We supply cleaning equipment to hospitals. Their infection-control teams want empty wards and clean rooms disinfected without staff breathing the vapour, so we need a driverless mobile robot that sprays disinfectant as a dry mist.

1. Volume: 200 robots a year.
2. It carries 16 litres (16 kg) of dilute hydrogen peroxide and sprays 3 litres an hour. Drops are under 10 microns, and leave to all sides at least 1.1 m above the floor.
3. It works for 3 hours on one charge while spraying.
4. It drives at 0.8 m/s, passes a 700 mm lane and turns on the spot within an 850 mm circle. It is at most 1.45 m tall and 65 kg dry.
5. Full, it climbs 8 degree ramps and crosses 10 mm door sills.
6. It finds its way by its own map, and can follow the magnetic floor tape that some sites have.
7. If it touches someone at 0.3 m/s on a level floor, it stops before any hard part reaches them.
8. The emergency stop follows ISO 13850, 600 to 1,700 mm above the floor. Without current the robot holds itself on 8 degrees. Staff can still release it and push it away.
9. It charges at our existing dock: 29.4 V, 7 A, with two sprung fingers one above the other, 28 mm apart, their middle 141 mm above the floor, reaching out 80 mm.
10. The tank drains without current in under 10 minutes. The battery changes without lifting off the covers.
11. It reports peroxide, temperature and humidity. Everything wetted must bear peroxide.

Our shop mills, turns, welds, wires and assembles. Regular suppliers cover castings, forgings, extrusions, sheet metal, springs, rubber, plastics moulding and forming, printing, circuit boards and coatings.

# The design

**What the ramp, the sill and the lane ask**

I assume 55 kg dry, so 71 kg full. On 8 degrees the slope pulls with 71 × 9.81 × sin 8° = 97 N. With rolling drag I allow 120 N, which is 4.2 N m at each of two 140 mm wheels. Holding alone takes 3.4 N m a wheel. At 0.8 m/s the wheels turn at 655 degrees a second.

The lane and the turning circle keep the plan small, so the machine grows upward. That makes stopping without pitching the hard part.

**Main choices**

| Choice | Alternative | Why it loses |
|---|---|---|
| Hub motors in line with the middle | Inline gearmotors, about 130 long | From the wheel's inner face, 149 off centre, they reach into the 116 wide battery |
| Wheels sprung on vertical rods | Trailing arm, 120 long | 60 N of traction, 70 below the pivot, shifts 35 N on or off a wheel that carries 160 |
| Tank above the mist chamber | Tank in the base | In 168 of height, 16 litres need 309 × 309, where battery and drives stand; it would also need a pump |
| Submerged ultrasonic discs, 150 W | Air nozzle and compressor | 50 l/min at 3 bar takes 117 W in theory and far more in practice |
| Tower cover in two halves | Formed whole | The surface is 5.3 times the opening, so a 3 mm wall needs 16 mm sheet |

From the floor up come a steel floor plate at 70, a lower deck at 248, an open slot for the lidar, an upper deck at 298 with the chamber, the tank from 470 to 820, and a mast to the head. The mist rises straight through the tank in a 50 mm pipe, and condensate runs back the same way.

**Grip without lifting the castors**

Four 75 mm castors carry what the drive wheels do not. Each drive wheel hangs in an aluminium carrier on two 12 mm rods, with 12 mm of travel each way. Two springs of 1.54 N/mm, pressed 41 mm, give 63 N each. With the unsprung weight that is 160 N a wheel, so 192 N of grip at a friction of 0.6, against 120 needed. With both wheels 12 mm down, 148 N remain.

Stronger springs would unload the castors. The brakes pull with 2 × 5 / 0.07 = 143 N. With the empty robot's centre of gravity at an estimated 0.23 m, that pitches it with 33 N m, and an estimated 36 N m keeps the rear castors down.

**The drive wheel**

| | Needed | Given |
|---|---|---|
| Motor, ramp | 4.2 N m | 5 rated |
| Motor, wheel on a 10 mm sill | 191 N × 36 mm = 6.9 N m | 12 peak |
| Brake, holding | 3.4 N m | 5 |
| Ball bush at peak torque, springs fully pressed | 363 N | 410 |

The axle is fixed and hollow, and carries stator and lead. If the whole robot lands on one wheel, 700 N acts 40 mm from the clamped flat. That section has a modulus of 409 mm³, so it sees 68 MPa. Three times that at the flat's sharp end is 205, and normalised C45 yields at about 305.

**Keeping the liquid where it belongs**

A normally closed valve and a float valve feed the chamber by gravity, and hold 30 mm over the discs. The wet basin is 218 long inside. With the tank empty the brakes give 143 / 55 = 2.6 m/s², which lifts the liquid at its end by 109 × 2.6 / 9.81 = 29 mm. A weir stands 34 above the level, two slosh plates break the wave, and an overflow drains the air well. A sudden stop's first wave can rise higher, so whether it stays off the fan is to be tested. The fan draws through a filter and its own duct, so intake air does not pass the electrics.

I estimate 45 m³/h up the mast, which leaves the cap's outlets at about 7 m/s.

**Touch, stop and hold**

Lidar and camera slow the robot to 0.3 m/s near anything. A switch strip on a springy band then stops it: 4 mm to switch, 9 while the brakes close, about 24 to stop. The strip leads the nearest hard edge by 50, over foam 73 deep.

Strip and stop button, in series, drop the contactor and set both spring-applied brakes. A key position feeds the brakes alone, so that staff can push the robot. The button comes up through the tower's top, 861 high.

**Pieces at 200 a year**

| Pieces | Material | Process | What it asks |
|---|---|---|---|
| Floor plate, decks | S235 steel | Laser, tap, powder coat | Flat, located by holes |
| Shells, skirt, core, shoulder, tower | ABS | Thermoform, rout | Draft and rounded edges |
| Tank, chamber | HDPE | Rotomould | Even 4 mm wall |
| Head | PP | Rotomould | Parting at its widest line |
| Hood, baffle, slosh plates | PP | Laser, weld | Flat blanks |
| Riser, mist pipe | PVC | Saw, thread | M50 × 1.5 ends |
| Carriers; drums and hub covers | 6061-T6 | Mill; turn | Seats in one set-up |
| Axles, guide rods | C45, 100Cr6 | Turn, harden, grind | Access for the wheel |
| Top cap, air duct, hatch pull and sill | PA12 | Powder print | Few, intricate |
| Hatch | ABS | Print, paint | A flat outer face |
| Atomiser posts | 316 stainless | Turn | Hexagon bar |
| Bumper shelf | 5052 aluminium | Laser, anodise | Non-magnetic under the tape sensor |

Bought: motors, brakes, bearings, castors, battery, lidar, camera, tape and air sensors, atomiser, fan, valves and fittings.

**Cables, hoses, assembly and service**

Motor leads leave the axles inboard and rise in a free length to clips under the lower deck, so the springing does not pull them. Cables for the upper deck climb through grommets inside the core. The drain hoses bend at a radius of 36 and end in capped cocks in the lidar slot.

Drives, battery bay and electronics go on the floor plate first, then castors, skirt and bumper, then the lower deck. The sprayer is built and leak-tested on its own deck. Tank, shoulder and tower drop over the riser, and the foot of the mast screws down and ties them together. The shells go on last. The battery slides out through a rear hatch after two screws.

**Check against the brief**

The model that follows has none of the changes called for below yet; they all hold up its release.

| Need | Verdict |
|---|---|
| 1 Volume | Processes suit it; not costed |
| 2 Liquid | Not shown: 16.1 litres, full to the brim, and a moulding 1% smaller each way loses 0.5. The tank must grow about 20 taller |
| 2 Output, drop size, spread | To be tested; outlets 1,288 high. The atomiser is rated 3 l/h, but condensate runs back, so less leaves: a stronger one must be chosen |
| 3 Three hours | Met by calculation: 36 Ah × 24 V = 864 Wh, and 778 with a tenth kept to free the brakes, so 778 / 220 W = 3.5 h. A 28 Ah pack would give 2.75 h. With 10 W allowed for a safety scanner, and a tenth more because the watts are estimated, 778 / 253 = 3.07 h are left. That is too close, as ageing, the charging diodes' drop and a stronger atomiser come on top. The cells must go from 4.5 to 5 Ah, for 0.9 × 960 / 253 = 3.4 h, and the sum be done again with all three. The pack fits its bay: 56 cells of 21 × 70 stand five abreast in a case 73 high inside, where eleven rows take 109 × 239 of 113 × 280. That leaves 41 of length for the last cell, grip, plug and protection board |
| 4 Speed, lane, circle, height | Met: 0.8 m/s, 505 wide, 728 circle, 1,306 tall; with the strip right round and the scanner's higher slot, 600 wide, 786 circle and, with the taller tank, about 1,366 tall |
| 4 Mass | 55 kg estimated, without the changes; to be weighed with them |
| 5 Ramp | Met by calculation: 4.2 of 5 N m, and 120 N of at least 148 N of grip; at 65 kg dry 4.8 and 137 |
| 5 Sill | Missed square on: a full castor pair needs about 181 N of the 192 N of grip, and the weight that the changes add may use up the rest; the drive wheels need a friction of 36 / 60 = 0.6, which leaves nothing for drag. The controller must take sills some 10 degrees aslant, so that wheels and castors climb singly; to be tested |
| 6 Map and tape | Sensors fitted; to be tested |
| 7 Touch, driving ahead | Met by calculation: 37 of 50 mm |
| 7 Touch, turning on the spot | Missed at the rear corners, which swing out to 310 and carry no strip; along the sides the strip leads the shell by only 2.5. Strip and foam must run right round and lead every hard edge by 50: 500 + 2 × 50 = 600 wide, still within the lane. The band, now screwed fast at its sides, needs a mounting that gives there too, and at the back all of it must clear the open hatch |
| 8 Emergency stop, holding | Height and holding met: 861, and 5 N m against 3.4; the rest of ISO 13850 to be assessed |
| 8 Release without current | Missed: the brakes need 24 V to open, so with a dead battery a charged one goes in first. They need hand-release levers, on a cable to a handle that springs back; the room for them has to be worked out, as the brakes fill 17.5 of the 19 between carrier and wheel |
| 9 Dock | Met: contacts 64 behind the strip, and the fingers reach 80 |
| 10 Drain, battery | About 4 minutes estimated, to be tested; battery met |
| 11 Air readings | Met: sensors for all three |
| 11 Wetted materials | Chosen for peroxide; the PA12 cap's life in it is to be tested, and as polyamides bear it poorly, a PP cap must be worked out. The gaskets of hood and fan, in the model just foam, must be EPDM |

Trade-offs I accept, save where a change is named or a point stays open:
- Brakes a fifth over their rating would pitch the empty robot with 40 N m against 36, so it would nod. This stays open: 36 allows 5.4 N m a brake, a limit still to be asked of the maker, and the centre of gravity must be measured.
- Going down 8 degrees only 46 N of braking is left. A stop from 0.3 m/s then takes about 100 mm, more than the bumper gives. So the controller holds it to 0.1 m/s down ramps, which are marked on its map: even at 65 kg dry, 81 full, it gains 0.04 while the brakes close and stops in 4 + 4 + 25 = 33 mm.
- The strip does not cover a stop from 0.8 m/s, which takes about 210 mm. That rests on lidar and camera, so a safety-rated scanner that sets the brakes itself must replace the lidar. The smallest are about 80 high, so the slot must grow from 50 to some 90. That lifts all above it by 40, and the pitching, 33 N m against 36, must be worked out again.
- The back has cliff sensors but nothing that sees or feels an obstacle, so the robot reverses only at a creep. The strip, once it runs right round, will feel one, but the creep must stay, as the rear cliff sensors look straight down. At the back it needs a circuit of its own that bars reversing: after a touch the robot may back off, and there it would press on.
- Changing the atomiser's discs means lifting off mast, tower, shoulder, tank, cradle and hood.
- The hose's bend rating must be confirmed at purchase.

design.py (build123d, millimetres) builds the pieces and their assembly, and ends with product, the parts list, where each made piece names the folder of its shop programs. Its other words: bodies: what moves as one, the first standing still; joins: how the copies of a body hold; joints: a tree, each at 0 in the pose drawn; holds_by: the pair that keeps a setting, or hand, or load; stops: copies that meet at the end of a range; rolls: how it runs on the floor; springs: their two ends; cables: drawn only; order: each copy with the way it comes from, and how far; show: about six seconds of the product at work; along: threaded on before the wire is fixed; in_place: wound, tied or threaded where it sits; carries: the load of its use; yearly: how many are made in a year; spec: the ratings, loads, sizes and flows of such a product; drives: what moves each axis; tools: tool points with their payload. Part 1 of 4:

FILE: design.py
"""Hospital disinfection robot: a two-wheel mobile base that carries an ultrasonic mist sprayer. It drives toward +y."""
import math

from build123d import *


# ---------------------------------------------------------------- sizes: the skin, from the floor up
WALL = 3  # covers
EDGE_R = 6  # formed edges
DRAFT = 1.1  # degrees on the formed walls
LEAN = math.tan(math.radians(DRAFT))
BASE_W, BASE_R = 500, 105
SKIRT_H, SKIRT_W, SKIRT_R = 38, 474, 90
SKIRT_WALL = 3.1  # what forming leaves of a 4 mm sheet
SHELL_TUCK = 4  # the shell's sides curve in toward the skirt
HATCH_W, HATCH_H, HATCH_R, HATCH_GAP = 139, 116.5, 35, 1
PULL_W, PULL_H, PULL_DEEP = 36, 9, 7
BUMPER_Z, BUMPER_H, BUMPER_W, BUMPER_T, BUMPER_END = 55, 26, 505, 8, -70
# Lidar and camera slow the robot to 0.3 m/s within a metre of anything. The strip then switches after 4, the brakes close in 9 more, and they stop the filled robot in 24.
# That is half of the foam's depth, and the strip leads every hard piece by 50.
BUMPER_FRONT, BUMPER_R, FOAM_T, FOAM_GAP = 320, 110, SKIRT_H / 2, 4  # the strip runs on round the front, on a band over two layers of foam
BAND_T, BAND_LOW, BAND_SIDE_TOP, BAND_TAIL, BAND_RISE = 2, 39, 78, 40, 200
BAND_SPACER_T, BAND_SPACER_END, BAND_HOLES = 5, 140, [(60, 49), (120, 49)]  # y and z
SHELF_W, SHELF_Y, SHELF_R, SHELF_T = 480, (80, 270), 100, 3.04
SLOT_Z = 248
CORE_W, CORE_R, CORE_H = 442, 95, 49
CORE_FRONT = 102  # leaves the lidar 230 degrees of view
EDGE_POST_X, EDGE_POST_Y = 234, -30
RIM_Z, RIM_H = 296, 18
LEDGE_Z, LEDGE_W, LEDGE_R, LEDGE_BLEND = 454, 290, 55, 10
SEAM_Z, SEAM_R, TOWER_W, TOWER_R = 523, 2, 260, 43
TOWER_Z, TOWER_TOP_W = 829, 249
FLANGE_D, FLANGE_H = 150, 8
FOOT_D, FOOT_NECK_D, FOOT_H = 84, 58, 71
PIPE_D = 50
COLLAR_Z, COLLAR_D, COLLAR_H = 1135, 67, 25
CUP_D, CUP_H, HEAD_D = 104, 88, 274
DOME_RIM, DOME_H, CAP_D, HEAD_TOP = 20, 40, 165, 58  # heights above the head's rim
OUTLETS, OUTLET_ANGLE, OUTLET_H = 3, 64, 6
OUTLET_BROW = 6  # the wall over each window ends so far inside the cap's rim, in an upright land of 1.3

# ---------------------------------------------------------------- sizes: chassis
SHEET, DECK_T, FLOOR_T = 1.9, 3.42, 6.35  # stock gauges
BEND_R = SHEET
EDGE_BREAK = 0.5  # chamfer on cut edges that a hand meets
CLEAR = {3: 3.4, 4: 4.5, 5: 5.5, 6: 6.6, 8: 9}  # clearance holes
SINK = {3: 6.8, 4: 9}  # countersinks
PITCH = {3: 0.5, 4: 0.7, 5: 0.8, 6: 1, 8: 1.25}
FLOOR_Z, FLOOR_W, FLOOR_R = 70, 465, 86
FLOOR_TOP = FLOOR_Z + FLOOR_T
SHELL_H = SLOT_Z - FLOOR_TOP
SHELL_OPENING, SILL_NOTCH, SHELL_SEAM, PEG_HOLE = 436, 170, 1, 8
LOWER_Z, UPPER_Z, CRADLE_Z = SLOT_Z - DECK_T, 298, 463
UPPER_TOP = UPPER_Z + DECK_T
DECK_W, DECK_R = 490, 100
DECK_GAP, DECK_SEAL_W, DECK_SEAL_T, DECK_SEAL_STEM = 4, 10, 1.2, (5.6, 3)  # between lower deck and shell; the grommets stand higher than the seal's head
TIE_W, TIE_H, TIE_FACE, TIE_Y, TIE_SCREW_Y = 19.05, 12.7, 246.5, (-42, 22), 12
TIE_Z = LOWER_Z - TIE_H / 2
POST_X, POST_Y, POST_AF = 108, 80, 19.05
STUDS = {6: (10, 4.6, 2), 8: (14, 6, 2.5)}  # length, relief's diameter and width
SPACER_D = 9.525
STANDOFF_SKIRT, STANDOFF_TAPE, STANDOFF_BOARD, STANDOFF_SPRAY, STANDOFF_STUD = 30, 10, 10, 14, 6
SKIRT_Z = FLOOR_Z - STANDOFF_SKIRT - SKIRT_WALL
CASTOR_D, CASTOR_W, CASTOR_H, CASTOR_TRAIL, CASTOR_HUB, CASTOR_BOLT = 75, 25, 100, 24, 30, 6
CASTOR_PLATE, CASTOR_HOLES, CASTOR_SHEET, CASTOR_RACE, CASTOR_RACE_H = (60, 60), (48, 48), 2, 44, 8
CASTOR_WELL, CASTOR_ROOM = 94, 127  # in the floor plate and in the skirt
CASTOR_X, CASTOR_Y = 161, (-150, 163)
CASTORS = [(side * CASTOR_X, y) for y in CASTOR_Y for side in (1, -1)]
BRIDGE = [(-50, -50, 9), (60, -44, 9), (32, 32, 8), (-44, 60, 9)]  # about the right front castor's swivel
BRIDGE_FEET, BRIDGE_POST_AF = [(-36, 46), (-41, -41), (46, -36)], 12.7

# Drive wheels; hub sizes run outward along the axle from the drum's mouth
WHEEL_D, TRACK, TRAVEL = 140, 332, 12  # the foot of an 8 degree ramp takes 11 of the travel
AXLE_Z = WHEEL_D / 2
DRUM_D, DRUM_L, DRUM_WALL, HUB_BOSS_D = 124, 34, 3, 44
HUB_X = (TRACK - DRUM_L) / 2
ROTOR_D, ROTOR_BORE, ROTOR_Z, ROTOR_L = 110, 98, 5, 22
STATOR_D, STATOR_Z, STATOR_L, STATOR_SLOTS = 97, 6, 20, 27
STATOR_HUB_Z, STATOR_HUB_L, STATOR_WEB = 14, 14, 4
HUB_SCREWS, HUB_PCD = 6, 117
COVER_T, COVER_FACE, COVER_END, AXLE_SHOULDER = 4, 2, -21, -3.5
ENCODER_D, ENCODER_BORE, ENCODER_T, ENCODER_GAP, ENCODER_R, ENCODER_PIN = 56, 40, 2, 0.6, 24, 3
BRAKE_D, BRAKE_BORE, BRAKE_L, BRAKE_PCD, BRAKE_TAP = 84, 47, 17.5, 60, 9
BRAKE_DISC_D, BRAKE_DISC_Z, BRAKE_DISC_T, BRAKE_SQUARE = 69, 12.6, 2.8, 41
INNER_BEARING, OUTER_BEARING = (17, 35, 10), (15, 32, 9)  # 6003 and 6002: bore, outside, width
INNER_HOUSING, OUTER_HOUSING = INNER_BEARING[1] - 0.02, OUTER_BEARING[1] - 0.02  # N7: the outer rings turn
END_FLOAT = 0.2
SEAL_D, SEAL_W = 30, 7
AXLE_D, AXLE_COLLAR, AXLE_BORE, AXLE_END, AXLE_FLAT = 17, 22, 8, -55, 7
KEY_W, KEY_L, KEY_DEEP = 5, 12, 3  # DIN 6885 A
OUTER_SEAT = DRUM_L - DRUM_WALL
LEAD_D, LEAD_HOLE_Z, LEAD_SLANT = 6.5, -5.5, 45  # the lead leaves the bore aslant, on a radius of 20; it is sealed in with silicone, and then gets its plug
LEAD_SPOT_D, LEAD_SPOT_UP = 9.525, 10.5  # spot face for the slanted drill: diameter, and distance from the axis along the hole
P_CLIP_X, P_CLIP_Y, P_CLIP_T, P_CLIP_HOLE = 73, 60, 1.4, 10
CLIP_T, CLIP_GROOVE = 1, 1.1  # DIN 471
AXLE_GROOVE_D, ROD_GROOVE_D = 16.2, 11.5
ROD_D, ROD_X, ROD_Y, ROD_PLAY = 12, 112, 52, 0.01
ROD_PILOT, ROD_PILOT_L, ROD_PILOT_PLAY, TOMMY_D, TOMMY_Z = 9, 3, 0.03, 4, 140
BUSH_D, BUSH_L = 21, 30  # linear ball bush LM12UU
BUFFER_D, BUFFER_T = 23, 5
CARRIER_T, CARRIER_W, CARRIER_H, CARRIER_LEG = 28, 132, 70, 66
CARRIER_WINDOW = (56, 36)
CARRIER_LOW = FLOOR_TOP + BUFFER_T + TRAVEL - AXLE_Z
CARRIER_TOP = AXLE_Z + CARRIER_LOW + CARRIER_H
CLAMP_T, CLAMP_L, CLAMP_HOLES, CLAMP_GAP = 7.94, 50, 30, 0.5
# 63 N a spring puts 160 N on a wheel: 190 N of grip in all at a friction of 0.6, where the filled robot needs 120 on 8 degrees.
# The rest of the weight keeps the rear castors down with 36 N m (filled 61), and the brakes pitch the robot with 33 (filled 46). Stronger springs would let it rock.
SPRING_D, SPRING_WIRE, SPRING_COILS, SPRING_FITTED, SPRING_FREE = 29, 2.4, 10, 74, 115
SEAT_D, SEAT_T = 31, 4
SEAT_Z = CARRIER_TOP + SPRING_FITTED
SEAT_SLEEVE = SPRING_FITTED - BUFFER_T - TRAVEL
WHEEL_WELL = [(66, -12, 6), (92, -12, 4), (92, -37, 6), (125, -37, 4), (125, -75, 8), (198, -75, 8)]  # half of the cut-out
SKIRT_WELL = (144, 108, 146)  # middle, width, length

# Battery bay and hatch hinge
BATTERY_W, BATTERY_L, BATTERY_H, BATTERY_BACK = 116, 287, 76, -239
BATTERY_PAD, BATTERY_PAD_T, BATTERY_PAD_FITTED, BATTERY_PAD_Z = (90, 20), 5, 3.3, 150
BATTERY_FRONT = BATTERY_BACK + BATTERY_PAD_FITTED + BATTERY_L
BATTERY_NOSE, BLADE_T, BLADE_W, BLADE_L, POLES = 4, 2, 10, 8, [(-6, 0), (6, 0)]
PLUG_L, PLUG_LEAD_IN, PLUG_PLAY, SOCKET_DEEP, SOCKET_L = 12, 4, 0.6, 11, 28  # the lead-in takes up the pack's play of 1 sideways and 3 upward
RAIL_W, RAIL_H, RAIL_L, RAIL_X, RAIL_Y, RAIL_HOLES = 20, 14, 250, 40, -80, 210
RAIL_SUNK = 1  # the screws' heads lie so far under the battery
TUNNEL_W, TUNNEL_H, TUNNEL_FOOT, TUNNEL_TAB_W = BATTERY_W + 2, 93, 22, 100  # inside
TUNNEL_Y = (-206, 44)
TUNNEL_NOTCH, TUNNEL_NOTCH_H = 40, 14  # the motor leads pass here
TUNNEL_LIP, TUNNEL_STOP = 17, 56
TUNNEL_TOP = FLOOR_TOP + TUNNEL_H + SHEET
BAR_H, BAR_HOLES, BAR_HOLE_Z = 50, 80, 10
SOCKET_DROP, SOCKET_HOLES, SOCKET_WINDOW = 34, 54, (34, 24)
HINGE_UP, HINGE_IN, HINGE_R, PIN_D, PIN_L = 9, 8, 6, 4, 20
LUG_X, LUG_W, RIB_L, SILL_W, SILL_Y, SILL_D, SILL_LUG_R = 64.5, 9, 80, 160, -220, 18, 4.6
MAGNET_D, MAGNET_T, MAGNET_X, MAGNET_Z = 6, 3, 25, 155  # the hatch opens with 7 N
CLINCH_HOLE, STANDOFF_HOLE = {3: 4.2, 4: 5.4}, 4.2
PAD_W, PAD_H, PAD_T, PAD_UP = 96, 60, 5, 65
CONTACT_W, CONTACT_H, CONTACT_R, CONTACT_T, CONTACT_HOLES, CONTACT_PITCH = 80, 18, 4, 3.04, 64, 28
CONTACT_STUD, NUT_H, LUG_T, LUG_L = 20, 2.4, 0.8, 9.5

# Bought units and boards: where they stand and their hole patterns
DRIVER_AT, DRIVER_HOLES = (-35, 150), (138, 60)
CONTACTOR_AT, CONTACTOR_HOLES = (88, 150), (0, 62)
TAPE_AT, TAPE_HOLES = (0, 208), (140, 0)
COMPUTER_AT, COMPUTER_HOLES = (0, -156), (80, 116)
LIDAR_AT, LIDAR_HOLES = (0, 185), (62, 62)
CAMERA_AT, CAMERA_HOLES, CAMERA_SIZE, CAMERA_Z, CAMERA_WINDOW = (0, 231.5), (92, 0), (80, 25, 25), 231, (66, 16)
CLIFF_X, CLIFF_Y, CLIFF_Z, CLIFF_D, CLIFF_L, CLIFF_HOLE, CLIFF_WINDOW = 105, -208.5, 42, 12, 50, 12.5, 16  # the rear pair looks straight down, since the robot only creeps backward
# The front pair sees the floor 285 ahead of the front castors and 44 outside them. The filled robot stops from 0.8 m/s in 210.
CLIFF_DIP, CLIFF_SPLAY, CLIFF_PORT, PANE_LAP = 40, 25, 28, 5
BRACKET_X, BRACKET_Y, BRACKET_W, BRACKET_FOOT, BRACKET_LEG, BRACKET_EYE = 108, 216, 26, 19, 52, 40
GAS_AT, GAS_HOLES, GAS_NOSE = (-150, 150), (0, 58), 20
PROBE_AT, PROBE_HOLES, PROBE_NOSE = (-105, 200), (28, 0), 12
SPEAKER_AT, SPEAKER_HOLES = (150, 150), (42, 42)
ANTENNA_AT = (170, -140)
PANEL_AT, PANEL_D, PANEL_PLUG_Z, PANEL_PLUG_L = (190, -82), 16, 4, 35  # GX16 socket for the lead of key and stop button
BOARD_T, BOARD_R = 1.6, 3
POWER_AT, POWER_SIZE, POWER_HOLES = (0, -22), (110, 130), (96, 116)
SPRAY_AT, SPRAY_SIZE, SPRAY_HOLES = (166, -2), (76, 120), (66, 110)
FLOOR_GROMMET, LIDAR_GROMMET, HARNESS_AT, HOOD_GROMMET = (57, 185), (-60, 150), (150, -90), (-24, -87)
GROMMET_D, HARNESS_D = 14, 25

# ---------------------------------------------------------------- sizes: sprayer
ROTO_WALL = 4
CHAMBER_W, CHAMBER_H, CHAMBER_Y, CHAMBER_R = 160, 120, (-150, 138), 8
HOOD_Y = sum(CHAMBER_Y) / 2
WEIR_Y, WEIR_H = (76, 94), 99  # its crest stands 34 over the liquid, which 2 m/s2 lift by 22
SLOSH_Y, SLOSH_W, SLOSH_H, SLOSH_GAP, SLOSH_LEG, SLOSH_TAB = (-11, 27), 124, 120, 26, 12, 8
MOUTH_W, MOUTH_L, MOUTH_R = 128, 258, 12
FAN_W, FAN_T, FAN_HOLES, FAN_UP, FAN_PORT = 92, 25, 82.5, 58, 86  # 92 mm fan
INLET_Z, INLET_D, INLET_PITCH = 372, 25, 30
FILTER_W, FILTER_T, FILTER_HOLES = 120, 10, 105  # 120 mm filter guard
DUCT_WALL, DUCT_FLANGE, DUCT_LIP, DUCT_GASKET_T, DUCT_GASKET_FITTED = 2, 3, 102, 5, 3.4
RIVET_NUT_D, RIVET_HEAD, RIVET_NECK, RIVET_THREAD, FAN_GASKET_T = 6, 0.8, 4.7, (-5.5, -10), 1.2
MODULE_AT, MODULE_HOLES, MODULE_SIZE = (-24, -30), (0, 186), (70, 200, 32)
MODULE_Z = UPPER_TOP + ROTO_WALL + 3
GASKET_T, GASKET_W, GASKET_FITTED = 10, 12, 6.7
WASHER_T, WASHER_FITTED = 2, 1.6  # flat rubber seals; all soft seals are drawn at their free thickness
HOOD_Z = UPPER_TOP + CHAMBER_H + GASKET_FITTED
HOOD_TOP, FITTINGS_Z = HOOD_Z + WALL, HOOD_Z - WASHER_FITTED
HOOD_W, HOOD_L, HOOD_R = 188, 296, 14
FUNNEL_D, FUNNEL_PILOT, FUNNEL_MOUTH, FUNNEL_NECK, FUNNEL_CONE = 100, 94, 86, 66, 15
BAFFLE_D, BAFFLE_L, BAFFLE_ARM = 60, 124, 16
VALVE_AT, VALVE_D, VALVE_TOP = (38, -88), 16, 13
FEED_D, FEED_H, FEED_SOCKET_D, FEED_THREAD, FEED_STUD, JET_D = 22, 25, 10.1, 9.728, 7, 3  # R1/8, sealed with PTFE tape
FLOAT_PIVOT = (0, 11, -28)
LEVEL_AT, LEVEL_D = (48, 50), 8
DRAIN_AT, OVERFLOW_AT, DRAIN_L, DRAIN_THREAD, DRAIN_PITCH = (30, 52), (54, 116), 10, 13.157, 1.337  # G1/4
HOSE_D, HOSE_BORE, HOSE_IN, HOSE_HOLE, FITTING_D, FITTING_STUD = 12, 9, 14, 16, 18, 9  # push-in fittings for 12 mm tube
BENT_HOSE_BORE = 8  # thick-walled tube, which takes the bends without kinking
FITTING_Z = UPPER_TOP - DRAIN_L - WASHER_FITTED
ELBOW_DROP, ELBOW_L, UNION_L = 14, 28, 24
COCK_X, COCK_Y, COCK_Z, COCK_L, COCK_CLIP, COCK_CAP_L, HOSE_LOOP = 135, 215, 260, 70, 9, 20, (190, 138)  # the left cock drains the basin, the right one the tank
TANK_DRAIN_AT, TANK_DRAIN_TURN, TANK_HOSE_RUN = (60, 80), -60, 66
BOSS_D, BOSS_T, BOSS_PILOT = 28, 4, 18  # spin-welded fittings
STEP_H, STEP_PLAY = 16, 1.6
BLOCK_X, BLOCK_Y, BLOCK_W, BLOCK_T, BLOCK_PEG_X, BLOCK_HOLE, BLOCK_DEEP = 222, 90, 25.4, 19.05, 228, 7.2, 6
SIGHT_X, SIGHT_Z, SIGHTS, SIGHT_PITCH, SIGHT_D, SIGHT_LAP, SIGHT_T = 55, 683, 7, 42, 14, 6, 1.5  # a sight hole for every two litres
CRADLE_W, CRADLE_H, CRADLE_TAB, CRADLE_T = 248, 50, 130, 3.04  # 3 clear of both tank and band
GAUGE_AT, GAUGE_D, GAUGE_FLANGE, GAUGE_L = (-70, -45), 20, 30, 15
MAT_T, MAT_W = 4, 228
TANK_Z, TANK_W, TANK_R, TANK_H, TANK_EDGE = CRADLE_Z + CRADLE_T + MAT_T, 236, 40, 350, 10  # holds 16 litres
TANK_TOP = TANK_Z + TANK_H
PASSAGE_D = 54
CUSHION_D, CUSHION_BORE, CUSHION_ARM, CUSHION_T, STOP_PLATE_BORE = 140, 49, 68, 6, 51
FILLER_AT, FILLER_HOLE, FILLER_THREAD, FILLER_BORE, FILLER_H, FILLER_FLANGE_H = (74, 74), 38, 42, 32, 21, 6
FILL_CAP_D, FILL_CAP_H, FILL_CAP_TOP = 52, 17, 3
FINE = 1.5  # pitch of the M50 and M42 threads
MIST_BORE, SOCKET_D = 44, 50.4  # sockets for 50 mm pipe
FOOT_SOCKET, COLLAR_SOCKET, MAST_THREAD = 35, 24, 14
RISER_IN_FUNNEL, RISER_IN_FOOT, RUN_OUT = 19, 16, 3
FOOT_RING, FOOT_PLAIN, FOOT_THREAD = 5, 12, 33  # heights in the foot: O-ring, start and end of the thread
RISER_Z = CRADLE_Z - RISER_IN_FUNNEL
FOOT_Z = TOWER_Z + FLANGE_H
RISER_L = FOOT_Z + FOOT_PLAIN + RISER_IN_FOOT - RISER_Z
PIPE_Z = FOOT_Z + FOOT_H - FOOT_SOCKET
PIPE_L = COLLAR_Z + COLLAR_SOCKET - PIPE_Z
RING_GROOVE_D, RING_GROOVE_W, RING_UP = 53.1, 3, 19  # O-ring 49.5 x 2, so far from the pipe's end
COLLAR_PILOT = 54
DOME_Z, DOME_HOLE, CAP_T, CAP_PCD, CAP_CLAMP = COLLAR_Z + COLLAR_H + CUP_H, 96, 2, 116, 6
SWITCH_X, SWITCH_Z, SWITCH_HOLE = -92, 380, 22.5  # 22 mm panel switches
STOP_AT, STOP_HEAD_D, STOP_TONGUE = (0, 97), 30, (92, 118)  # the stop button stands on the tower, within the 600 to 1700 of ISO 13850
POCKET_W, POCKET_Y, POCKET_DEEP, POCKET_DRAFT = 52, 79, 52, 2  # in the tank's top, for the button's contacts


def grid(at, pitch):
    """The corners of a rectangle of holes about a point; a pitch of 0 gives a pair."""
    return sorted({(at[0] + i * pitch[0] / 2, at[1] + j * pitch[1] / 2) for i in (-1, 1) for j in (-1, 1)})


def around(x, y):
    return grid((0, 0), (2 * x, 2 * y))


def seen_from_above(places, points):
    """Where the points of a piece lie in x and y, for each of its places."""
    return [tuple((place * Pos(p)).position)[:2] for place in places for p in points]


POSTS = around(POST_X, POST_Y)
RODS = [(side * ROD_X, y) for side in (1, -1) for y in (-ROD_Y, ROD_Y)]
EDGE_POSTS = grid((0, EDGE_POST_Y), (2 * EDGE_POST_X, 0))
BRIDGES = [Pos(x, y, CASTOR_H) * Rot(0, 0, turn) for (x, y), turn in zip(CASTORS, (270, 180, 0, 90))]
BRIDGE_POSTS = seen_from_above(BRIDGES, BRIDGE_FEET)
BRIDGE_TAPS = {CASTOR_BOLT: grid((0, 0), CASTOR_HOLES)}
CLIFFS = grid((0, CLIFF_Y), (2 * CLIFF_X, 0))
BRACKETS = [Pos(side * BRACKET_X, BRACKET_Y, LOWER_Z) * Rot(0, 0, -side * CLIFF_SPLAY) for side in (-1, 1)]
BRACKET_HOLES = grid((0, 12), (14, 0))
BRACKET_SCREWS = seen_from_above(BRACKETS, BRACKET_HOLES)
BRACKET_FACE = Rot(-90 - CLIFF_DIP, 0, 0)  # y runs down the leg, z along the beam
CLIFF_EYES = [bracket * BRACKET_FACE * Pos(0, BRACKET_EYE) for bracket in BRACKETS]
BRAKE_HOLES = [(p.position.X, p.position.Y) for p in PolarLocations(BRAKE_PCD / 2, 6)]
BRAKE_SCREWS = [p for p in BRAKE_HOLES if p[0] < 0]  # the three above the axle
ENCODER_PINS = grid((-ENCODER_R, 0), (0, 10))
SHOULDER_PEGS = around(BLOCK_PEG_X, BLOCK_Y)
COCK_CLIPS, COCK_CLIP_REACH = grid((0, COCK_Y), (2 * (COCK_X - COCK_CLIP), 0)), 15
COCK_SCREWS = [(x, y - COCK_CLIP_REACH) for x, y in COCK_CLIPS]
ELBOWS = [Pos(*DRAIN_AT, FITTING_Z), Pos(*TANK_DRAIN_AT, TANK_Z - DRAIN_L - WASHER_FITTED) * Rot(0, 0, TANK_DRAIN_TURN)]
TANK_HOSE_AT, = seen_from_above(ELBOWS[1:], [(0, TANK_HOSE_RUN)])
SHELL_PEGS = around(226, 60) + around(125, 226)
SKIRT_STANDOFFS = around(212, 0) + around(86, 210) + [(k * 215, 92) for k in (-1, 0, 1)]
SHELF_SCREWS = [(x, y) for x, y in SKIRT_STANDOFFS if y > SHELF_Y[0]]
SKIRT_SCREWS = [p for p in SKIRT_STANDOFFS if p not in SHELF_SCREWS]
BAND_SCREWS = [Pos(side * (BUMPER_W / 2 - BUMPER_T), y, z) * Rot(0, side * 90, 0) for side in (1, -1) for y, z in BAND_HOLES]
BAND_NUTS = [place * Pos(0, 0, -BAND_T - BAND_SPACER_T - RIVET_HEAD) for place in BAND_SCREWS]
TUNNEL_SCREWS = [(x, y) for x in (-73, 73) for y in (-190, -60, 32)]
RAIL_SCREWS = grid((0, RAIL_Y), (2 * RAIL_X, RAIL_HOLES))
SILL_SCREWS = grid((0, SILL_Y), (2 * RAIL_X, 0))
CORE_SCREWS = grid((0, -65), (340, 190))
HOOD_SCREWS = grid((0, HOOD_Y), (172, 256)) + around(86, 0)
PAD_SCREWS = grid((0, 0), (CONTACT_HOLES, CONTACT_PITCH))
BAR_SCREWS = grid((0, 0), (BAR_HOLES, 0))
MODULE_POSTS = grid(MODULE_AT, MODULE_HOLES)
P_CLIP_SCREWS = grid((0, P_CLIP_Y), (2 * (P_CLIP_X - P_CLIP_HOLE), 0))
CAP_SCREWS = [(p.position.X, p.position.Y) for p in PolarLocations(CAP_PCD / 2, OUTLETS, 270)]
SHELL_SCREWS = [Pos(side * (BASE_W / 2 - (SLOT_Z - TIE_Z) * LEAN), y, TIE_Z) * Rot(0, side * 90, 0) for side in (1, -1) for y in (-TIE_SCREW_Y, TIE_SCREW_Y)]

# Faces that lean: the shell's back (z inward) and front (z outward), and the shoulder's front slope
SHELL_FOOT = BASE_W / 2 - SHELL_H * LEAN
BACK = Pos(0, -SHELL_FOOT, FLOOR_TOP) * Rot(90 + DRAFT, 0, 0) * Rot(0, 180, 0)
FRONT = Rot(0, 0, 180) * BACK * Rot(0, 180, 0) * Pos(0, PAD_UP)
CLIFF_PORTS = [Axis(eye).intersect(Plane(FRONT)) for eye in CLIFF_EYES]
HINGE = (BACK * Pos(0, HINGE_UP, HINGE_IN)).position
MAGNETS = [Pos(x, BATTERY_BACK - SHEET, MAGNET_Z) * Rot(90, 0, 0) for x in (-MAGNET_X, MAGNET_X)]
SLOPE_W = BASE_W - 2 * RIM_H * LEAN
SLOPE = math.atan((SLOPE_W - LEDGE_W) / 2 / (LEDGE_Z - RIM_Z - RIM_H))
INLET, KEY_SWITCH = [Pos(x, SLOPE_W / 2 - (z - RIM_Z - RIM_H) * math.tan(SLOPE), z) * Rot(math.degrees(SLOPE) - 90, 0, 0) for x, z in ((0, INLET_Z), (SWITCH_X, SWITCH_Z))]
FILTER_SCREWS = [INLET * Pos(p) for p in grid((0, 0), (FILTER_HOLES, FILTER_HOLES))]
FAN = Pos(0, CHAMBER_Y[1], UPPER_TOP + FAN_UP) * Rot(-90, 0, 0)
DUCT = FAN * Pos(0, 0, RIVET_HEAD + FAN_T)
ON_BASE = (Align.CENTER, Align.CENTER, Align.MIN)
UNDER = (Align.CENTER, Align.CENTER, Align.MAX)


# ---------------------------------------------------------------- ways of building
def outline(points):
    """A closed sketch through (x, y) corners; a third number rounds that corner."""
    with BuildSketch() as sketch:
        Polygon(*[p[:2] for p in points], align=None)
        for x, y, radius in (p for p in points if len(p) == 3):
            fillet(sketch.vertices().sort_by_distance((x, y, 0))[0], radius)
    return sketch.sketch


def turned(profile):
    """A profile of (radius, z) corners revolved about z."""
    with BuildPart() as part:
        with BuildSketch(Plane.XZ):
            add(outline(profile))
        revolve(axis=Axis.Z)
    return part.part


def walled(line, wall):
    """The closed profile of a sheet whose outside follows the line; the wall lies to its left."""
    inside = []
    ways = [(Vector(b[:2]) - Vector(a[:2])).normalized() for a, b in zip(line, line[1:])]
    for point, a, b in zip(line, ways[:1] + ways, ways + ways[-1:]):
        shift = Vector(-a.Y - b.Y, a.X + b.X) * (wall / (1 + a.dot(b)))
        radius = [r - math.copysign(wall, a.cross(b).Z) for r in point[2:]]
        inside.append((point[0] + shift.X, point[1] + shift.Y, *radius))
    return line + inside[::-1]


def stack(rows, ruled=True):
    """A loft through rounded rectangles: (z, width, depth, corner radius)."""
    with BuildPart() as part:
        for z, width, depth, radius in rows:
            with BuildSketch(Plane.XY.offset(z)):
                RectangleRounded(width, depth, radius)
        loft(ruled=ruled)
    return part.part


def row(z, width, depth, radius, inset):
    return z, width - 2 * inset, depth - 2 * inset, radius - inset


def level(part, z):
    """The edges that lie at one height."""
    return [e for e in part.edges() if all(abs(e.position_at(t).Z - z) < 0.01 for t in (0, 0.5, 1))]


def drilled(points, d):
    """Holes through the sketch that is being drawn."""
    with Locations(*points):
        Circle(d / 2, mode=Mode.SUBTRACT)


def ring(outer, bore, height):
    with BuildPart() as part:
        Cylinder(outer / 2, height, align=ON_BASE)
        Hole(bore / 2)
    return part.part


# ---------------------------------------------------------------- covers
def pan(width, depth, radius, height, inset=0, past=0):
    """A drafted pan, open side up; inset gives the room inside it."""
    with BuildPart() as part:
        add(stack([row(z, width, depth, radius, inset + (height - z) * LEAN) for z in (inset, height + past)]))
        fillet(level(part, inset), EDGE_R - inset)
    return part.part


def skirt_body(inset=0, past=0):
    return pan(SKIRT_W, SKIRT_W, SKIRT_R, SKIRT_H, inset, past)


def skirt_cuts():
    with BuildSketch() as cuts:
        for points, d in ((CASTORS, CASTOR_ROOM), (CLIFFS, CLIFF_WINDOW), ([OVERFLOW_AT], HOSE_HOLE)):
            with Locations(*points):
                Circle(d / 2)
        with Locations(*around(SKIRT_WELL[0], 0)):
            RectangleRounded(*SKIRT_WELL[1:], 10)
    return cuts.sketch


BUMPER_LEAD_Z, BUMPER_LEAD_D = 65, 6
SKIRT_HOLES = [([Pos(0, SKIRT_W / 2, BUMPER_LEAD_Z) * Rot(-90, 0, 0)], BUMPER_LEAD_D), (BAND_NUTS, RIVET_NUT_D)]


def make_skirt():
    with BuildPart() as part:
        add(skirt_body())
        add(skirt_body(SKIRT_WALL, 1), mode=Mode.SUBTRACT)
        extrude(skirt_cuts(), WALL + 1, mode=Mode.SUBTRACT)
        with Locations(*SKIRT_STANDOFFS):
            Hole(CLEAR[4] / 2)
        for places, d in SKIRT_HOLES:  # the bumper's lead and rivet nuts
            with Locations(*[Pos(0, 0, -SKIRT_Z) * place for place in places]):
                Cylinder(d / 2, 4 * WALL, mode=Mode.SUBTRACT)
    return part.part


def bumper_plan(inset):
    return rounded(BUMPER_W - 2 * inset, 2 * (BUMPER_FRONT - inset), BUMPER_R - inset)


def foam_flat():
    inset = FOAM_T * LEAN
    with BuildSketch() as flat:
        add(bumper_plan(BUMPER_T + BAND_T))
        RectangleRounded(SKIRT_W - 2 * inset, SKIRT_W - 2 * inset, SKIRT_R - inset, mode=Mode.SUBTRACT)
        with Locations((FOAM_GAP / 2, BAND_SPACER_END)):
            Rectangle(BUMPER_W, BUMPER_FRONT, align=(Align.MIN, Align.MIN), mode=Mode.INTERSECT)
    return flat.sketch


def make_bumper_foam():
    """Four make up the cushion that gives way while the robot stops. The strip's lead lies in the gap between left and right"""
    return plate(foam_flat(), FOAM_T)


BAND_LOWER_EDGE = [(BUMPER_END, BUMPER_Z), (BAND_TAIL, BUMPER_Z, 4), (BAND_TAIL, BAND_LOW, 4)]
BAND_UPPER_EDGE = [(BAND_RISE, BUMPER_Z + BUMPER_H), (BAND_RISE - 10, BAND_SIDE_TOP), (BUMPER_END, BAND_SIDE_TOP)]


def band_side(front):
    """The band seen from the side, as far as y = front. It is lower beside the shell, and its tails lie behind the strip."""
    return pierced(outline([*BAND_LOWER_EDGE, (front, BAND_LOW), (front, BUMPER_Z + BUMPER_H), *BAND_UPPER_EDGE]), [(BAND_HOLES, CLEAR[4])])


def make_bumper_band():
    """A springy hoop that backs the strip and spreads a push over the foam. Only its sides are screwed down, so its corners can bow out; z = 0 at the floor"""
    with BuildPart() as part:
        with BuildSketch():
            add(bumper_plan(BUMPER_T))
            add(bumper_plan(BUMPER_T + BAND_T), mode=Mode.SUBTRACT)
        extrude(amount=BUMPER_Z + BUMPER_H)
        with BuildSketch(Plane.YZ):
            add(band_side(BUMPER_FRONT))
        extrude(amount=BUMPER_W / 2, both=True, mode=Mode.INTERSECT)
        with Locations(Pos(0, BUMPER_FRONT, BUMPER_LEAD_Z) * Rot(-90, 0, 0)):
            Hole(BUMPER_LEAD_D / 2)
    return part.part


def band_spacer_flat():
    top = SKIRT_Z + SKIRT_H
    return pierced(outline([*BAND_LOWER_EDGE, (BAND_SPACER_END, BAND_LOW), (BAND_SPACER_END, top), (BUMPER_END, top)]), [(BAND_HOLES, CLEAR[4])])


def make_band_spacer():
    """Fills the step between skirt and band at each side"""
    return plate(band_spacer_flat(), BAND_SPACER_T)


def shelf_flat():
    half, (back, front) = SHELF_W / 2, SHELF_Y
    blank = outline([(-half, back, 8), (half, back, 8), (half, front, SHELF_R), (-half, front, SHELF_R)])
    return pierced(blank, [(CASTORS[2:], CASTOR_ROOM), ([OVERFLOW_AT], HOSE_HOLE), (SHELF_SCREWS, CLEAR[4])])


def shelf_rims(face):
    """The outline and the openings for castors and hose; the screw holes are covered."""
    return [wire for wire in face.wires() if wire.bounding_box().size.X > 2 * CLEAR[4]]


def make_bumper_shelf():
    """Hangs from the floor plate under the skirt. The foam slides on it, and it bears a foot that is set on the bumper"""
    with BuildPart() as part:
        extrude(shelf_flat(), SHELF_T)
        chamfer([edge for face in part.faces().filter_by(Plane.XY) for wire in shelf_rims(face) for edge in wire.edges()], EDGE_BREAK)
    return part.part


def shell_body(inset=0, past=0):
    heights = [inset + (SHELL_H + past - inset) * k / 6 for k in range(7)]
    rows = [row(z, BASE_W - 2 * SHELL_TUCK * (1 - z / SHELL_H) ** 4, BASE_W, BASE_R, inset + (SHELL_H - z) * LEAN) for z in heights]
    with BuildPart() as part:
        add(stack(rows, ruled=False))
        fillet(level(part, inset), EDGE_R - inset)
    return part.part


def doorway(gap, bottom):
    """The hatch's outline, grown by a gap."""
    x, top = HATCH_W / 2 + gap, HATCH_H + gap
    return outline([(-x, bottom), (x, bottom), (x, top, HATCH_R + gap), (-x, top, HATCH_R + gap)])


def shell_floor_cut():
    with BuildSketch() as cut:
        RectangleRounded(SHELL_OPENING, SHELL_OPENING, 72)
        with Locations((0, -SHELL_OPENING / 2)):
            RectangleRounded(SILL_NOTCH, 2 * (SHELL_FOOT - WALL) - SHELL_OPENING, 3.5)
    return cut.sketch


def shell_half(side):
    """The rear (-1) or front (1) of the base's shell. Each lifts off four pegs once two screws are out."""
    with BuildPart() as part:
        add(shell_body())
        add(shell_body(WALL, 1), mode=Mode.SUBTRACT)
        extrude(shell_floor_cut(), EDGE_R, both=True, mode=Mode.SUBTRACT)
        with Locations(*SHELL_PEGS):
            Cylinder(PEG_HOLE / 2, 3 * WALL, mode=Mode.SUBTRACT)
        with Locations(*[Pos(0, 0, -FLOOR_TOP) * s for s in SHELL_SCREWS]):
            CounterSinkHole(CLEAR[3] / 2, SINK[3] / 2, 2 * WALL, counter_sink_angle=90)
        split(bisect_by=Plane((0, side * SHELL_SEAM / 2, 0), z_dir=(0, side, 0)))
    return part.part


def make_rear_shell():
    with BuildPart() as part:
        add(shell_half(-1))
        with BuildSketch(Plane.XZ.offset(BASE_W / 2)):
            add(doorway(HATCH_GAP, -8))
        extrude(amount=-2 * EDGE_R, mode=Mode.SUBTRACT)
    return part.part


def front_windows():
    with BuildSketch() as windows:
        with Locations((0, CAMERA_Z - FLOOR_TOP)):
            SlotOverall(*CAMERA_WINDOW)
        with Locations(*[(port.X, port.Z - FLOOR_TOP) for port in CLIFF_PORTS]):
            Circle(CLIFF_PORT / 2)
    return windows.sketch


def make_front_shell():
    with BuildPart() as part:
        add(shell_half(1))
        with Locations(*[Pos(0, 0, -FLOOR_TOP) * FRONT * Pos(p) for p in PAD_SCREWS]):
            Cylinder(CLEAR[3] / 2, 4 * WALL, mode=Mode.SUBTRACT)  # charging contacts
        with BuildSketch(Plane.XZ.offset(-BASE_W / 2)):
            add(front_windows())  # for camera and cliff sensors
        extrude(amount=2 * WALL, mode=Mode.SUBTRACT)
    return part.part


def camera_pane_flat():
    with BuildSketch() as flat:
        SlotOverall(*[size + 2 * PANE_LAP for size in CAMERA_WINDOW])
    return flat.sketch


def make_camera_pane():
    return plate(camera_pane_flat(), SIGHT_T)


def cliff_pane_flat():
    with BuildSketch() as flat:
        Circle(CLIFF_PORT / 2 + PANE_LAP)
    return flat.sketch


def make_cliff_pane():
    return plate(cliff_pane_flat(), SIGHT_T)


def shell_mouth(inset):
    return rounded(BASE_W - 2 * inset, BASE_W - 2 * inset, BASE_R - inset)


def make_hatch():
    """Lies on its outer face; y runs up the shell."""
    with BuildPart() as part:
        extrude(doorway(0, HATCH_GAP), WALL)
        chamfer(part.edges().filter_by(Axis.X).group_by(Axis.Y)[0].sort_by(Axis.Z)[0], 2)
        with Locations((0, HATCH_H)):
            Box(PULL_W + 0.4, 2 * PULL_H + 0.4, 2 * PULL_DEEP, mode=Mode.SUBTRACT)
        for x in (-LUG_X, LUG_X):  # ribs with the hinge's eyes
            with BuildSketch(Plane.YZ.offset(x)):
                add(outline([(HINGE_UP - HINGE_R, 1), (RIB_L, 1), (RIB_L, WALL + 1), (HINGE_UP + HINGE_R, HINGE_IN + HINGE_R, 4), (HINGE_UP - HINGE_R, HINGE_IN + HINGE_R, HINGE_R)]))
                drilled([(HINGE_UP, HINGE_IN)], PIN_D + 0.4)
            extrude(amount=LUG_W / 2, both=True)
        with Locations(*[BACK.inverse() * m for m in MAGNETS]):  # magnet seats
            Cylinder(MAGNET_D / 2 + 2.5, 6, align=ON_BASE)
            Cylinder(MAGNET_D / 2 + 0.15, MAGNET_T + 0.15, align=ON_BASE, mode=Mode.SUBTRACT)
    return part.part


def make_hatch_pull():
    """A finger scoop let into the hatch's top edge, with a flange behind the panel."""
    with BuildPart() as part:
        with Locations((0, -PULL_H / 2)):
            Box(PULL_W, PULL_H, PULL_DEEP, align=ON_BASE)
        with Locations((0, -PULL_H / 2 - 4, WALL)):
            Box(PULL_W + 12, PULL_H + 8, PULL_DEEP - WALL, align=ON_BASE)
        with BuildSketch(Plane.YZ):
            add(outline([(1, -1), (1, PULL_DEEP - 1.4), (1.5 - PULL_H, PULL_DEEP - 1.4, 1), (1.5 - PULL_H, 1.5), (3 - PULL_H, 1.5), (3 - PULL_H, -1)]))
        extrude(amount=PULL_W / 2 - 2, both=True, mode=Mode.SUBTRACT)
    return part.part


def make_hatch_sill():
    y, z, r = HINGE.Y - SILL_Y, HINGE.Z - FLOOR_TOP, SILL_LUG_R
    with BuildPart() as part:
        Box(SILL_W, SILL_D, RAIL_H, align=ON_BASE)
        with Locations((0, -SILL_D / 2, z - HINGE_IN + WALL)):  # the open hatch stops under this lip
            Box(BATTERY_W, 11, RAIL_H - z + HINGE_IN - WALL, align=ON_BASE)
        inner = LUG_X + LUG_W / 2 + 0.4
        for side in (-1, 1):
            with BuildSketch(Plane.YZ.offset(side * inner)):
                add(outline([(y - r, z - r, r - 0.5), (SILL_D / 2, z - r), (SILL_D / 2, RAIL_H), (2 - SILL_D / 2, z + 2 * r, 6), (y - r, z + r - 1, r - 0.5)]))
                drilled([(y, z)], PIN_D + 0.2)
            extrude(amount=side * (SILL_W / 2 - inner))
        with Locations(*[(x, 0, RAIL_H) for x, _ in SILL_SCREWS]):
            CounterSinkHole(CLEAR[4] / 2, SINK[4] / 2 + RAIL_SUNK, counter_sink_angle=90)
    return part.part


CORE_Y = (CORE_FRONT - CORE_W / 2) / 2
CORE_PORT = Pos(DRAIN_AT[0], CORE_FRONT - CORE_Y, FITTING_Z - ELBOW_DROP - SLOT_Z) * Rot(-90, 0, 0)


def core_body(inset=0, past=0):
    return pan(CORE_W, CORE_W / 2 + CORE_FRONT, CORE_R, CORE_H, inset, past)


def core_cuts():
    with BuildSketch() as cuts:
        for points, d in ((POSTS, 24), (RODS, 18), ([HARNESS_AT], HARNESS_D + 10)):
            with Locations(*[(x, y - CORE_Y) for x, y in points]):
                Circle(d / 2)
    return cuts.sketch


def make_core():
    with BuildPart() as part:
        add(core_body())
        add(core_body(WALL, 1), mode=Mode.SUBTRACT)
        extrude(core_cuts(), WALL + 1, mode=Mode.SUBTRACT)
        with Locations(*[(x, y - CORE_Y) for x, y in CORE_SCREWS]):
            Hole(CLEAR[3] / 2)
        with Locations(CORE_PORT):
            Cylinder(HOSE_HOLE / 2, 4 * WALL, mode=Mode.SUBTRACT)  # for the drain hose
    return part.part


def shoulder_body(inset=0, past=0):
    """Rim, slope, ledge, band and the step that locates the tower; z = 0 at the rim's lower edge."""
    slant = inset / math.cos(SLOPE)
    crease = RIM_H - inset * math.tan(SLOPE / 2)
    ledge, seam, step = LEDGE_Z - RIM_Z - inset, SEAM_Z - RIM_Z, WALL + STEP_PLAY
    band_rows = [row(z, TOWER_W, TOWER_W, TOWER_R, inset + (z - seam) * LEAN) for z in (ledge - 1, seam - 3.6 if inset else seam)]
    step_rows = [row(z, TOWER_W, TOWER_W, TOWER_R, inset + step + (z - seam) * LEAN) for z in (seam - 2.7, seam + STEP_H + past)]
    with BuildPart() as part:
        add(stack([row(z, BASE_W, BASE_W, BASE_R, inset + z * LEAN) for z in (-past, crease)] + [row(ledge, LEDGE_W, LEDGE_W, LEDGE_R, slant - inset * math.tan(SLOPE))]))
        fillet(level(part, crease) + level(part, ledge), EDGE_R - inset)
        band = stack(band_rows + step_rows if inset else band_rows)
        add(band)
        fillet([e for e in level(part, ledge) if band.distance_to(e.position_at(0.5)) < 0.01], LEDGE_BLEND + inset)
        if inset:
            fillet(level(part, step_rows[0][0]), 1.5 * WALL)
        else:
            fillet(level(part, seam), SEAM_R)
            add(stack(step_rows))
            fillet(part.faces().filter_by(Plane.XY).sort_by(Axis.Z)[-2].inner_wires()[0].edges(), 1)
    return part.part


SHOULDER_HOLES = [([INLET, *[INLET * p for p in PolarLocations(INLET_PITCH, 6)]], INLET_D), ([KEY_SWITCH], SWITCH_HOLE), (FILTER_SCREWS, RIVET_NUT_D)]
BLOCK_H = RIM_Z + RIM_H + (SLOPE_W / 2 - WALL / math.cos(SLOPE) - BLOCK_X) / math.tan(SLOPE) - UPPER_TOP


def make_shoulder():
    with BuildPart() as part:
        add(shoulder_body())
        add(shoulder_body(WALL, 1), mode=Mode.SUBTRACT)
        for places, d in SHOULDER_HOLES:  # air inlet and key switch
            with Locations(*[Pos(0, 0, -RIM_Z) * place for place in places]):
                Cylinder(d / 2, 4 * WALL, mode=Mode.SUBTRACT)
    return part.part


def make_shoulder_block():
    """Four are bonded under the slope, in a jig. They stand over pegs on the upper deck, and the tower holds them down"""
    rise = BLOCK_W / 2 / math.tan(SLOPE)
    with BuildPart() as part:
        with BuildSketch(Plane.XZ):
            add(outline([(-BLOCK_W / 2, 0), (BLOCK_W / 2, 0), (BLOCK_W / 2, BLOCK_H - rise), (-BLOCK_W / 2, BLOCK_H + rise)]))
        extrude(amount=BLOCK_T / 2, both=True)
        with Locations((BLOCK_PEG_X - BLOCK_X, 0)):
            add(turned([(0, 0), (BLOCK_HOLE / 2 + 1, 0), (BLOCK_HOLE / 2, 1), (BLOCK_HOLE / 2, BLOCK_DEEP), (0, BLOCK_DEEP + 0.3 * BLOCK_HOLE)]), mode=Mode.SUBTRACT)
    return part.part


TOWER_H = TOWER_Z - SEAM_Z
TOWER_HOLE, TOWER_FRONT_HOLES = PIPE_D + 1, [(FILLER_AT, FILL_CAP_D + 3), (STOP_AT, STOP_HEAD_D + 5)]
TOWER_TAPER = (TOWER_W - TOWER_TOP_W) / 2 / TOWER_H
TOWER_LEAN = math.degrees(math.atan(TOWER_TAPER))
SIGHT = Pos(SIGHT_X, TOWER_W / 2 - (SIGHT_Z - SEAM_Z) * TOWER_TAPER, SIGHT_Z - SEAM_Z) * Rot(TOWER_LEAN - 90, 0, 0)
SIGHT_HOLES = [SIGHT * p for p in GridLocations(0, SIGHT_PITCH, 1, SIGHTS)]


def tower_body(inset=0, past=0):
    with BuildPart() as part:
        add(stack([row(z, TOWER_W, TOWER_W, TOWER_R, inset + z * TOWER_TAPER) for z in (-past, TOWER_H - inset)]))
        fillet(level(part, TOWER_H - inset), EDGE_R - inset)
    return part.part


def tower_half(side):
    """The rear (-1) or front (1) of the tower. On a mandrel they are welded down two corners, then dressed flush and painted."""
    with BuildPart() as part:
        add(tower_body())
        add(tower_body(WALL, 1), mode=Mode.SUBTRACT)
        Hole(TOWER_HOLE / 2)
        split(bisect_by=Plane((0, 0, 0), z_dir=(side, side, 0)))
    return part.part


def make_tower():
    return tower_half(-1)


def window_flat():
    with BuildSketch() as flat:
        SlotCenterToCenter((SIGHTS - 1) * SIGHT_PITCH, SIGHT_D + 2 * SIGHT_LAP, rotation=90)
    return flat.sketch


def make_tower_front():
    with BuildPart() as part:
        add(tower_half(1))
        for at, d in TOWER_FRONT_HOLES:  # the tower lifts off over fill cap and stop button
            with Locations(at):
                Hole(d / 2)
        with Locations(*SIGHT_HOLES):
            Cylinder(SIGHT_D / 2, 4 * WALL, mode=Mode.SUBTRACT)  # the level shows through the tank's wall
    return part.part

def make_level_window():
    return plate(window_flat(), SIGHT_T)


# ---------------------------------------------------------------- mast and head
FLANGE_OUT = [(FLANGE_D / 2, 0), (FLANGE_D / 2, FLANGE_H, 3), (PIPE_D / 2 + 0.2, FLANGE_H)]
FOOT_OUT = [(FOOT_D / 2 - 1, 0), (FOOT_D / 2, 1), (FOOT_D / 2, 22, 24), (FOOT_NECK_D / 2, 42, 20), (FOOT_NECK_D / 2, FOOT_H - 1), (FOOT_NECK_D / 2 - 1, FOOT_H)]
COLLAR_OUT = [(COLLAR_D / 2 - 1.5, 0), (COLLAR_D / 2, 1.5), (COLLAR_D / 2, COLLAR_H), (COLLAR_PILOT / 2 - 0.1, COLLAR_H), (COLLAR_PILOT / 2 - 0.1, COLLAR_H + WALL)]
CUP_LINE = [(0, -CUP_H), (CUP_D / 2 - 11, -CUP_H, EDGE_R), (CUP_D / 2, 11 - CUP_H, EDGE_R), (CUP_D / 2 + 5, -1, 50)]
RIM_R = 4  # the rim's lower edge is rounded
DOME_LINE = [(HEAD_D / 2, 0, RIM_R), (HEAD_D / 2 - 0.4, DOME_RIM, 8), (114, 32, 100), (CAP_D / 2 + 2, DOME_H, 10), (0, DOME_H)]
CAP_LINE = [(CAP_D / 2, DOME_H), (CAP_D / 2 - 7, DOME_H + OUTLET_H + 2.5, 5), (40, HEAD_TOP - 1, 200), (0, HEAD_TOP)]


def socket_bore(mouth, depth, threaded, way, core=PIPE_D / 2):
    """A socket for a pipe, from its mouth inward along way: a lead-in, a plain length for the O-ring, then M50 x 1.5 down to a shoulder."""
    start, floor = mouth + way * (depth - threaded), mouth + way * depth
    return [(SOCKET_D / 2 + 1, mouth), (SOCKET_D / 2, mouth + way * 2), (SOCKET_D / 2, start), (core, start + way * (SOCKET_D / 2 - core)), (core, floor), (MIST_BORE / 2, floor)]


def threaded_pipe(length):
    """M50 x 1.5 at both ends."""
    r = PIPE_D / 2
    return turned([(MIST_BORE / 2, 0), (r - 1, 0), (r, 1), (r, length - 1), (r - 1, length), (MIST_BORE / 2, length)])


def make_foot_flange():
    return turned([(FLANGE_OUT[-1][0], 0), *FLANGE_OUT])


def make_pipe_foot():
    """Screws onto the riser, and the mist pipe screws into it; an O-ring seals each."""
    with BuildPart() as part:
        add(turned([*FOOT_OUT, *socket_bore(FOOT_H, FOOT_SOCKET, MAST_THREAD, -1), *socket_bore(0, FOOT_THREAD, FOOT_THREAD - FOOT_PLAIN, 1)[::-1]]))
        with Locations((0, 0, FOOT_RING), (0, 0, FOOT_H - FOOT_SOCKET + RING_UP)):
            Cylinder(RING_GROOVE_D / 2, RING_GROOVE_W, mode=Mode.SUBTRACT)
    return part.part


def make_mist_pipe():
    return threaded_pipe(PIPE_L)


def make_collar():
    """The head is turned to face ahead and tacked on with the mast screwed tight, then welded."""
    with BuildPart() as part:
        add(turned([*COLLAR_OUT, (MIST_BORE / 2, COLLAR_H + WALL), *socket_bore(0, COLLAR_SOCKET, MAST_THREAD, 1)[::-1]]))
        with Locations((0, 0, COLLAR_SOCKET - RING_UP)):
            Cylinder(RING_GROOVE_D / 2, RING_GROOVE_W, mode=Mode.SUBTRACT)
    return part.part


def head_body(inset=0):
    """Cup and dome; z = 0 at the rim's lower edge."""
    line = CUP_LINE + DOME_LINE
    return turned(walled(line, inset)[len(line):] if inset else line)


def make_head():
    with BuildPart() as part:
        add(head_body())
        add(head_body(WALL), mode=Mode.SUBTRACT)
        with Locations((0, 0, -CUP_H)):
            Cylinder(COLLAR_PILOT / 2, 3 * WALL, mode=Mode.SUBTRACT)
        with BuildSketch(Plane.XY.offset(DOME_H)):  # under the cap
            Circle(DOME_HOLE / 2)
            with Locations(*CAP_SCREWS):
                Circle(RIVET_NUT_D / 2)
        extrude(amount=-WALL - 1, mode=Mode.SUBTRACT)
    return part.part


CAP_SEAT = DOME_H + RIVET_HEAD + CAP_CLAMP


def make_top_cap():
    """Stands on the dome; the mist leaves by three windows in its edge, one of them straight ahead."""
    with BuildPart() as part:
        add(turned([(max(x, 0), *rest) for x, *rest in walled(CAP_LINE, CAP_T)]))
        split(bisect_by=Plane.XY.offset(DOME_H))
        for k in range(OUTLETS):
            with BuildSketch(Plane.XZ.rotated((0, 0, 90 + k * 360 / OUTLETS - OUTLET_ANGLE / 2))):
                with Locations((CAP_D / 2, DOME_H)):
                    Rectangle(24, 2 * OUTLET_H)
                    Rectangle(2 * OUTLET_BROW, 2 * (OUTLET_H + CAP_T))
            revolve(axis=Axis.Z, revolution_arc=OUTLET_ANGLE, mode=Mode.SUBTRACT)
        with BuildSketch(Plane.XY.offset(DOME_H + RIVET_HEAD)):  # screw bosses
            with Locations(*CAP_SCREWS):
                Circle(6)
        extrude(until=Until.NEXT)
        with Locations(*[(x, y, HEAD_TOP) for x, y in CAP_SCREWS]):
            CounterBoreHole(CLEAR[4] / 2, 4.2, HEAD_TOP - CAP_SEAT)
        Hole(8)  # top outlet
    return part.part


# ---------------------------------------------------------------- chassis
FLOOR_TAPS = {
    4: SHELL_PEGS + SKIRT_STANDOFFS + TUNNEL_SCREWS + RAIL_SCREWS + SILL_SCREWS + grid(DRIVER_AT, DRIVER_HOLES) + grid(CONTACTOR_AT, CONTACTOR_HOLES) + grid(TAPE_AT, TAPE_HOLES),
    6: BRIDGE_POSTS,
}
LOWER_TAPS = {3: grid(LIDAR_AT, LIDAR_HOLES) + grid(CAMERA_AT, CAMERA_HOLES) + CORE_SCREWS + P_CLIP_SCREWS + COCK_SCREWS + BRACKET_SCREWS}
SENSOR_SCREWS = grid(GAS_AT, GAS_HOLES) + grid(PROBE_AT, PROBE_HOLES) + grid(SPEAKER_AT, SPEAKER_HOLES)
UPPER_TAPS = {3: SENSOR_SCREWS, 4: SHOULDER_PEGS}


def plate(flat, thickness, taps=None):
    """A cut blank with its tapped holes."""
    with BuildPart() as part:
        with BuildSketch():
            add(flat)
            for d, points in (taps or {}).items():
                with Locations(*points):
                    Circle(d / 2, mode=Mode.SUBTRACT)
        extrude(amount=thickness)
    return part.part


def pierced(blank, holes):
    """A sketch less its round holes: (points, diameter)."""
    with BuildSketch() as sketch:
        add(blank)
        for points, d in holes:
            with Locations(*points):
                Circle(d / 2, mode=Mode.SUBTRACT)
    return sketch.sketch


def rounded(width, depth, radius):
    with BuildSketch() as sketch:
        RectangleRounded(width, depth, radius)
    return sketch.sketch


def floor_flat():
    with BuildSketch() as flat:
        RectangleRounded(FLOOR_W, FLOOR_W, FLOOR_R)
        with PolarLocations(0, 2):
            add(outline(WHEEL_WELL + [(x, -y, r) for x, y, r in WHEEL_WELL[::-1]]), mode=Mode.SUBTRACT)
    return pierced(flat.sketch, [(POSTS, CLEAR[8]), ([FLOOR_GROMMET], GROMMET_D), (CASTORS, CASTOR_WELL), (CLIFFS, CLIFF_HOLE), ([OVERFLOW_AT], HOSE_D + 1)])


def make_floor_plate():
    return plate(pierced(floor_flat(), [(RODS, ROD_PILOT)]), FLOOR_T, FLOOR_TAPS)  # the guide rods' seats are reamed


def lower_flat():
    return pierced(shell_mouth(WALL + DECK_GAP), [(POSTS, CLEAR[8]), (EDGE_POSTS, CLEAR[4]), ([LIDAR_GROMMET], GROMMET_D), ([HARNESS_AT], HARNESS_D), ([OVERFLOW_AT], HOSE_HOLE)])


def make_lower_deck():
    return plate(pierced(lower_flat(), [(RODS, ROD_PILOT)]), DECK_T, LOWER_TAPS)


def elbow_slot(elbow):
    """Lets chamber or tank lift out with its drain elbow."""
    with BuildSketch() as slot:
        SlotArc(Edge.make_line(*seen_from_above([elbow], [(0, 0), (0, FITTING_D)])), BOSS_D + 4)
    return slot.sketch


def upper_flat():
    grille = [SPEAKER_AT] + [(SPEAKER_AT[0] + 14 * math.cos(math.radians(a)), SPEAKER_AT[1] + 14 * math.sin(math.radians(a))) for a in range(0, 360, 60)]
    with BuildSketch() as flat:
        RectangleRounded(DECK_W, DECK_W, DECK_R)
        add(elbow_slot(ELBOWS[0]), mode=Mode.SUBTRACT)
    return pierced(flat.sketch, [
        (POSTS, CLEAR[8]), (EDGE_POSTS, CLEAR[4]), (HOOD_SCREWS, CLEAR[5]), ([HARNESS_AT], HARNESS_D), ([OVERFLOW_AT], BOSS_D + 4), ([PANEL_AT], PANEL_D + 0.4), ([TANK_HOSE_AT], HOSE_HOLE),
        (grid(SPRAY_AT, SPRAY_HOLES), STANDOFF_HOLE), ([ANTENNA_AT], CLEAR[6]), ([GAS_AT], GAS_NOSE + 1), ([PROBE_AT], PROBE_NOSE + 1), (grille, 9)])


def make_upper_deck():
    return plate(upper_flat(), DECK_T, UPPER_TAPS)


def bridge_flat():
    return pierced(outline(BRIDGE), [(BRIDGE_FEET, CLEAR[6])])


def make_castor_bridge():
    """Carries a castor above its well, through which the castor is fitted from below."""
    return plate(bridge_flat(), FLOOR_T, BRIDGE_TAPS)


def make_shell_tie():
    """Hangs under the lower deck by the edge post's screw, and takes a screw from each half of the shell."""
    with BuildPart() as part:
        with Locations((TIE_FACE - TIE_W / 2, sum(TIE_Y) / 2)):
            Box(TIE_W, TIE_Y[1] - TIE_Y[0], TIE_H)
        with Locations((EDGE_POST_X, EDGE_POST_Y)):
            Hole(CLEAR[4] / 2)
        with Locations(*[Pos(TIE_FACE, y) * Rot(0, 90, 0) for y in (-TIE_SCREW_Y, TIE_SCREW_Y)]):
            add(tapped_hole(3), mode=Mode.SUBTRACT)
    return part.part


# Posts: length, thread at the lower end, thread at the upper end
CHASSIS_POST = (LOWER_Z - FLOOR_TOP, 8, 8)
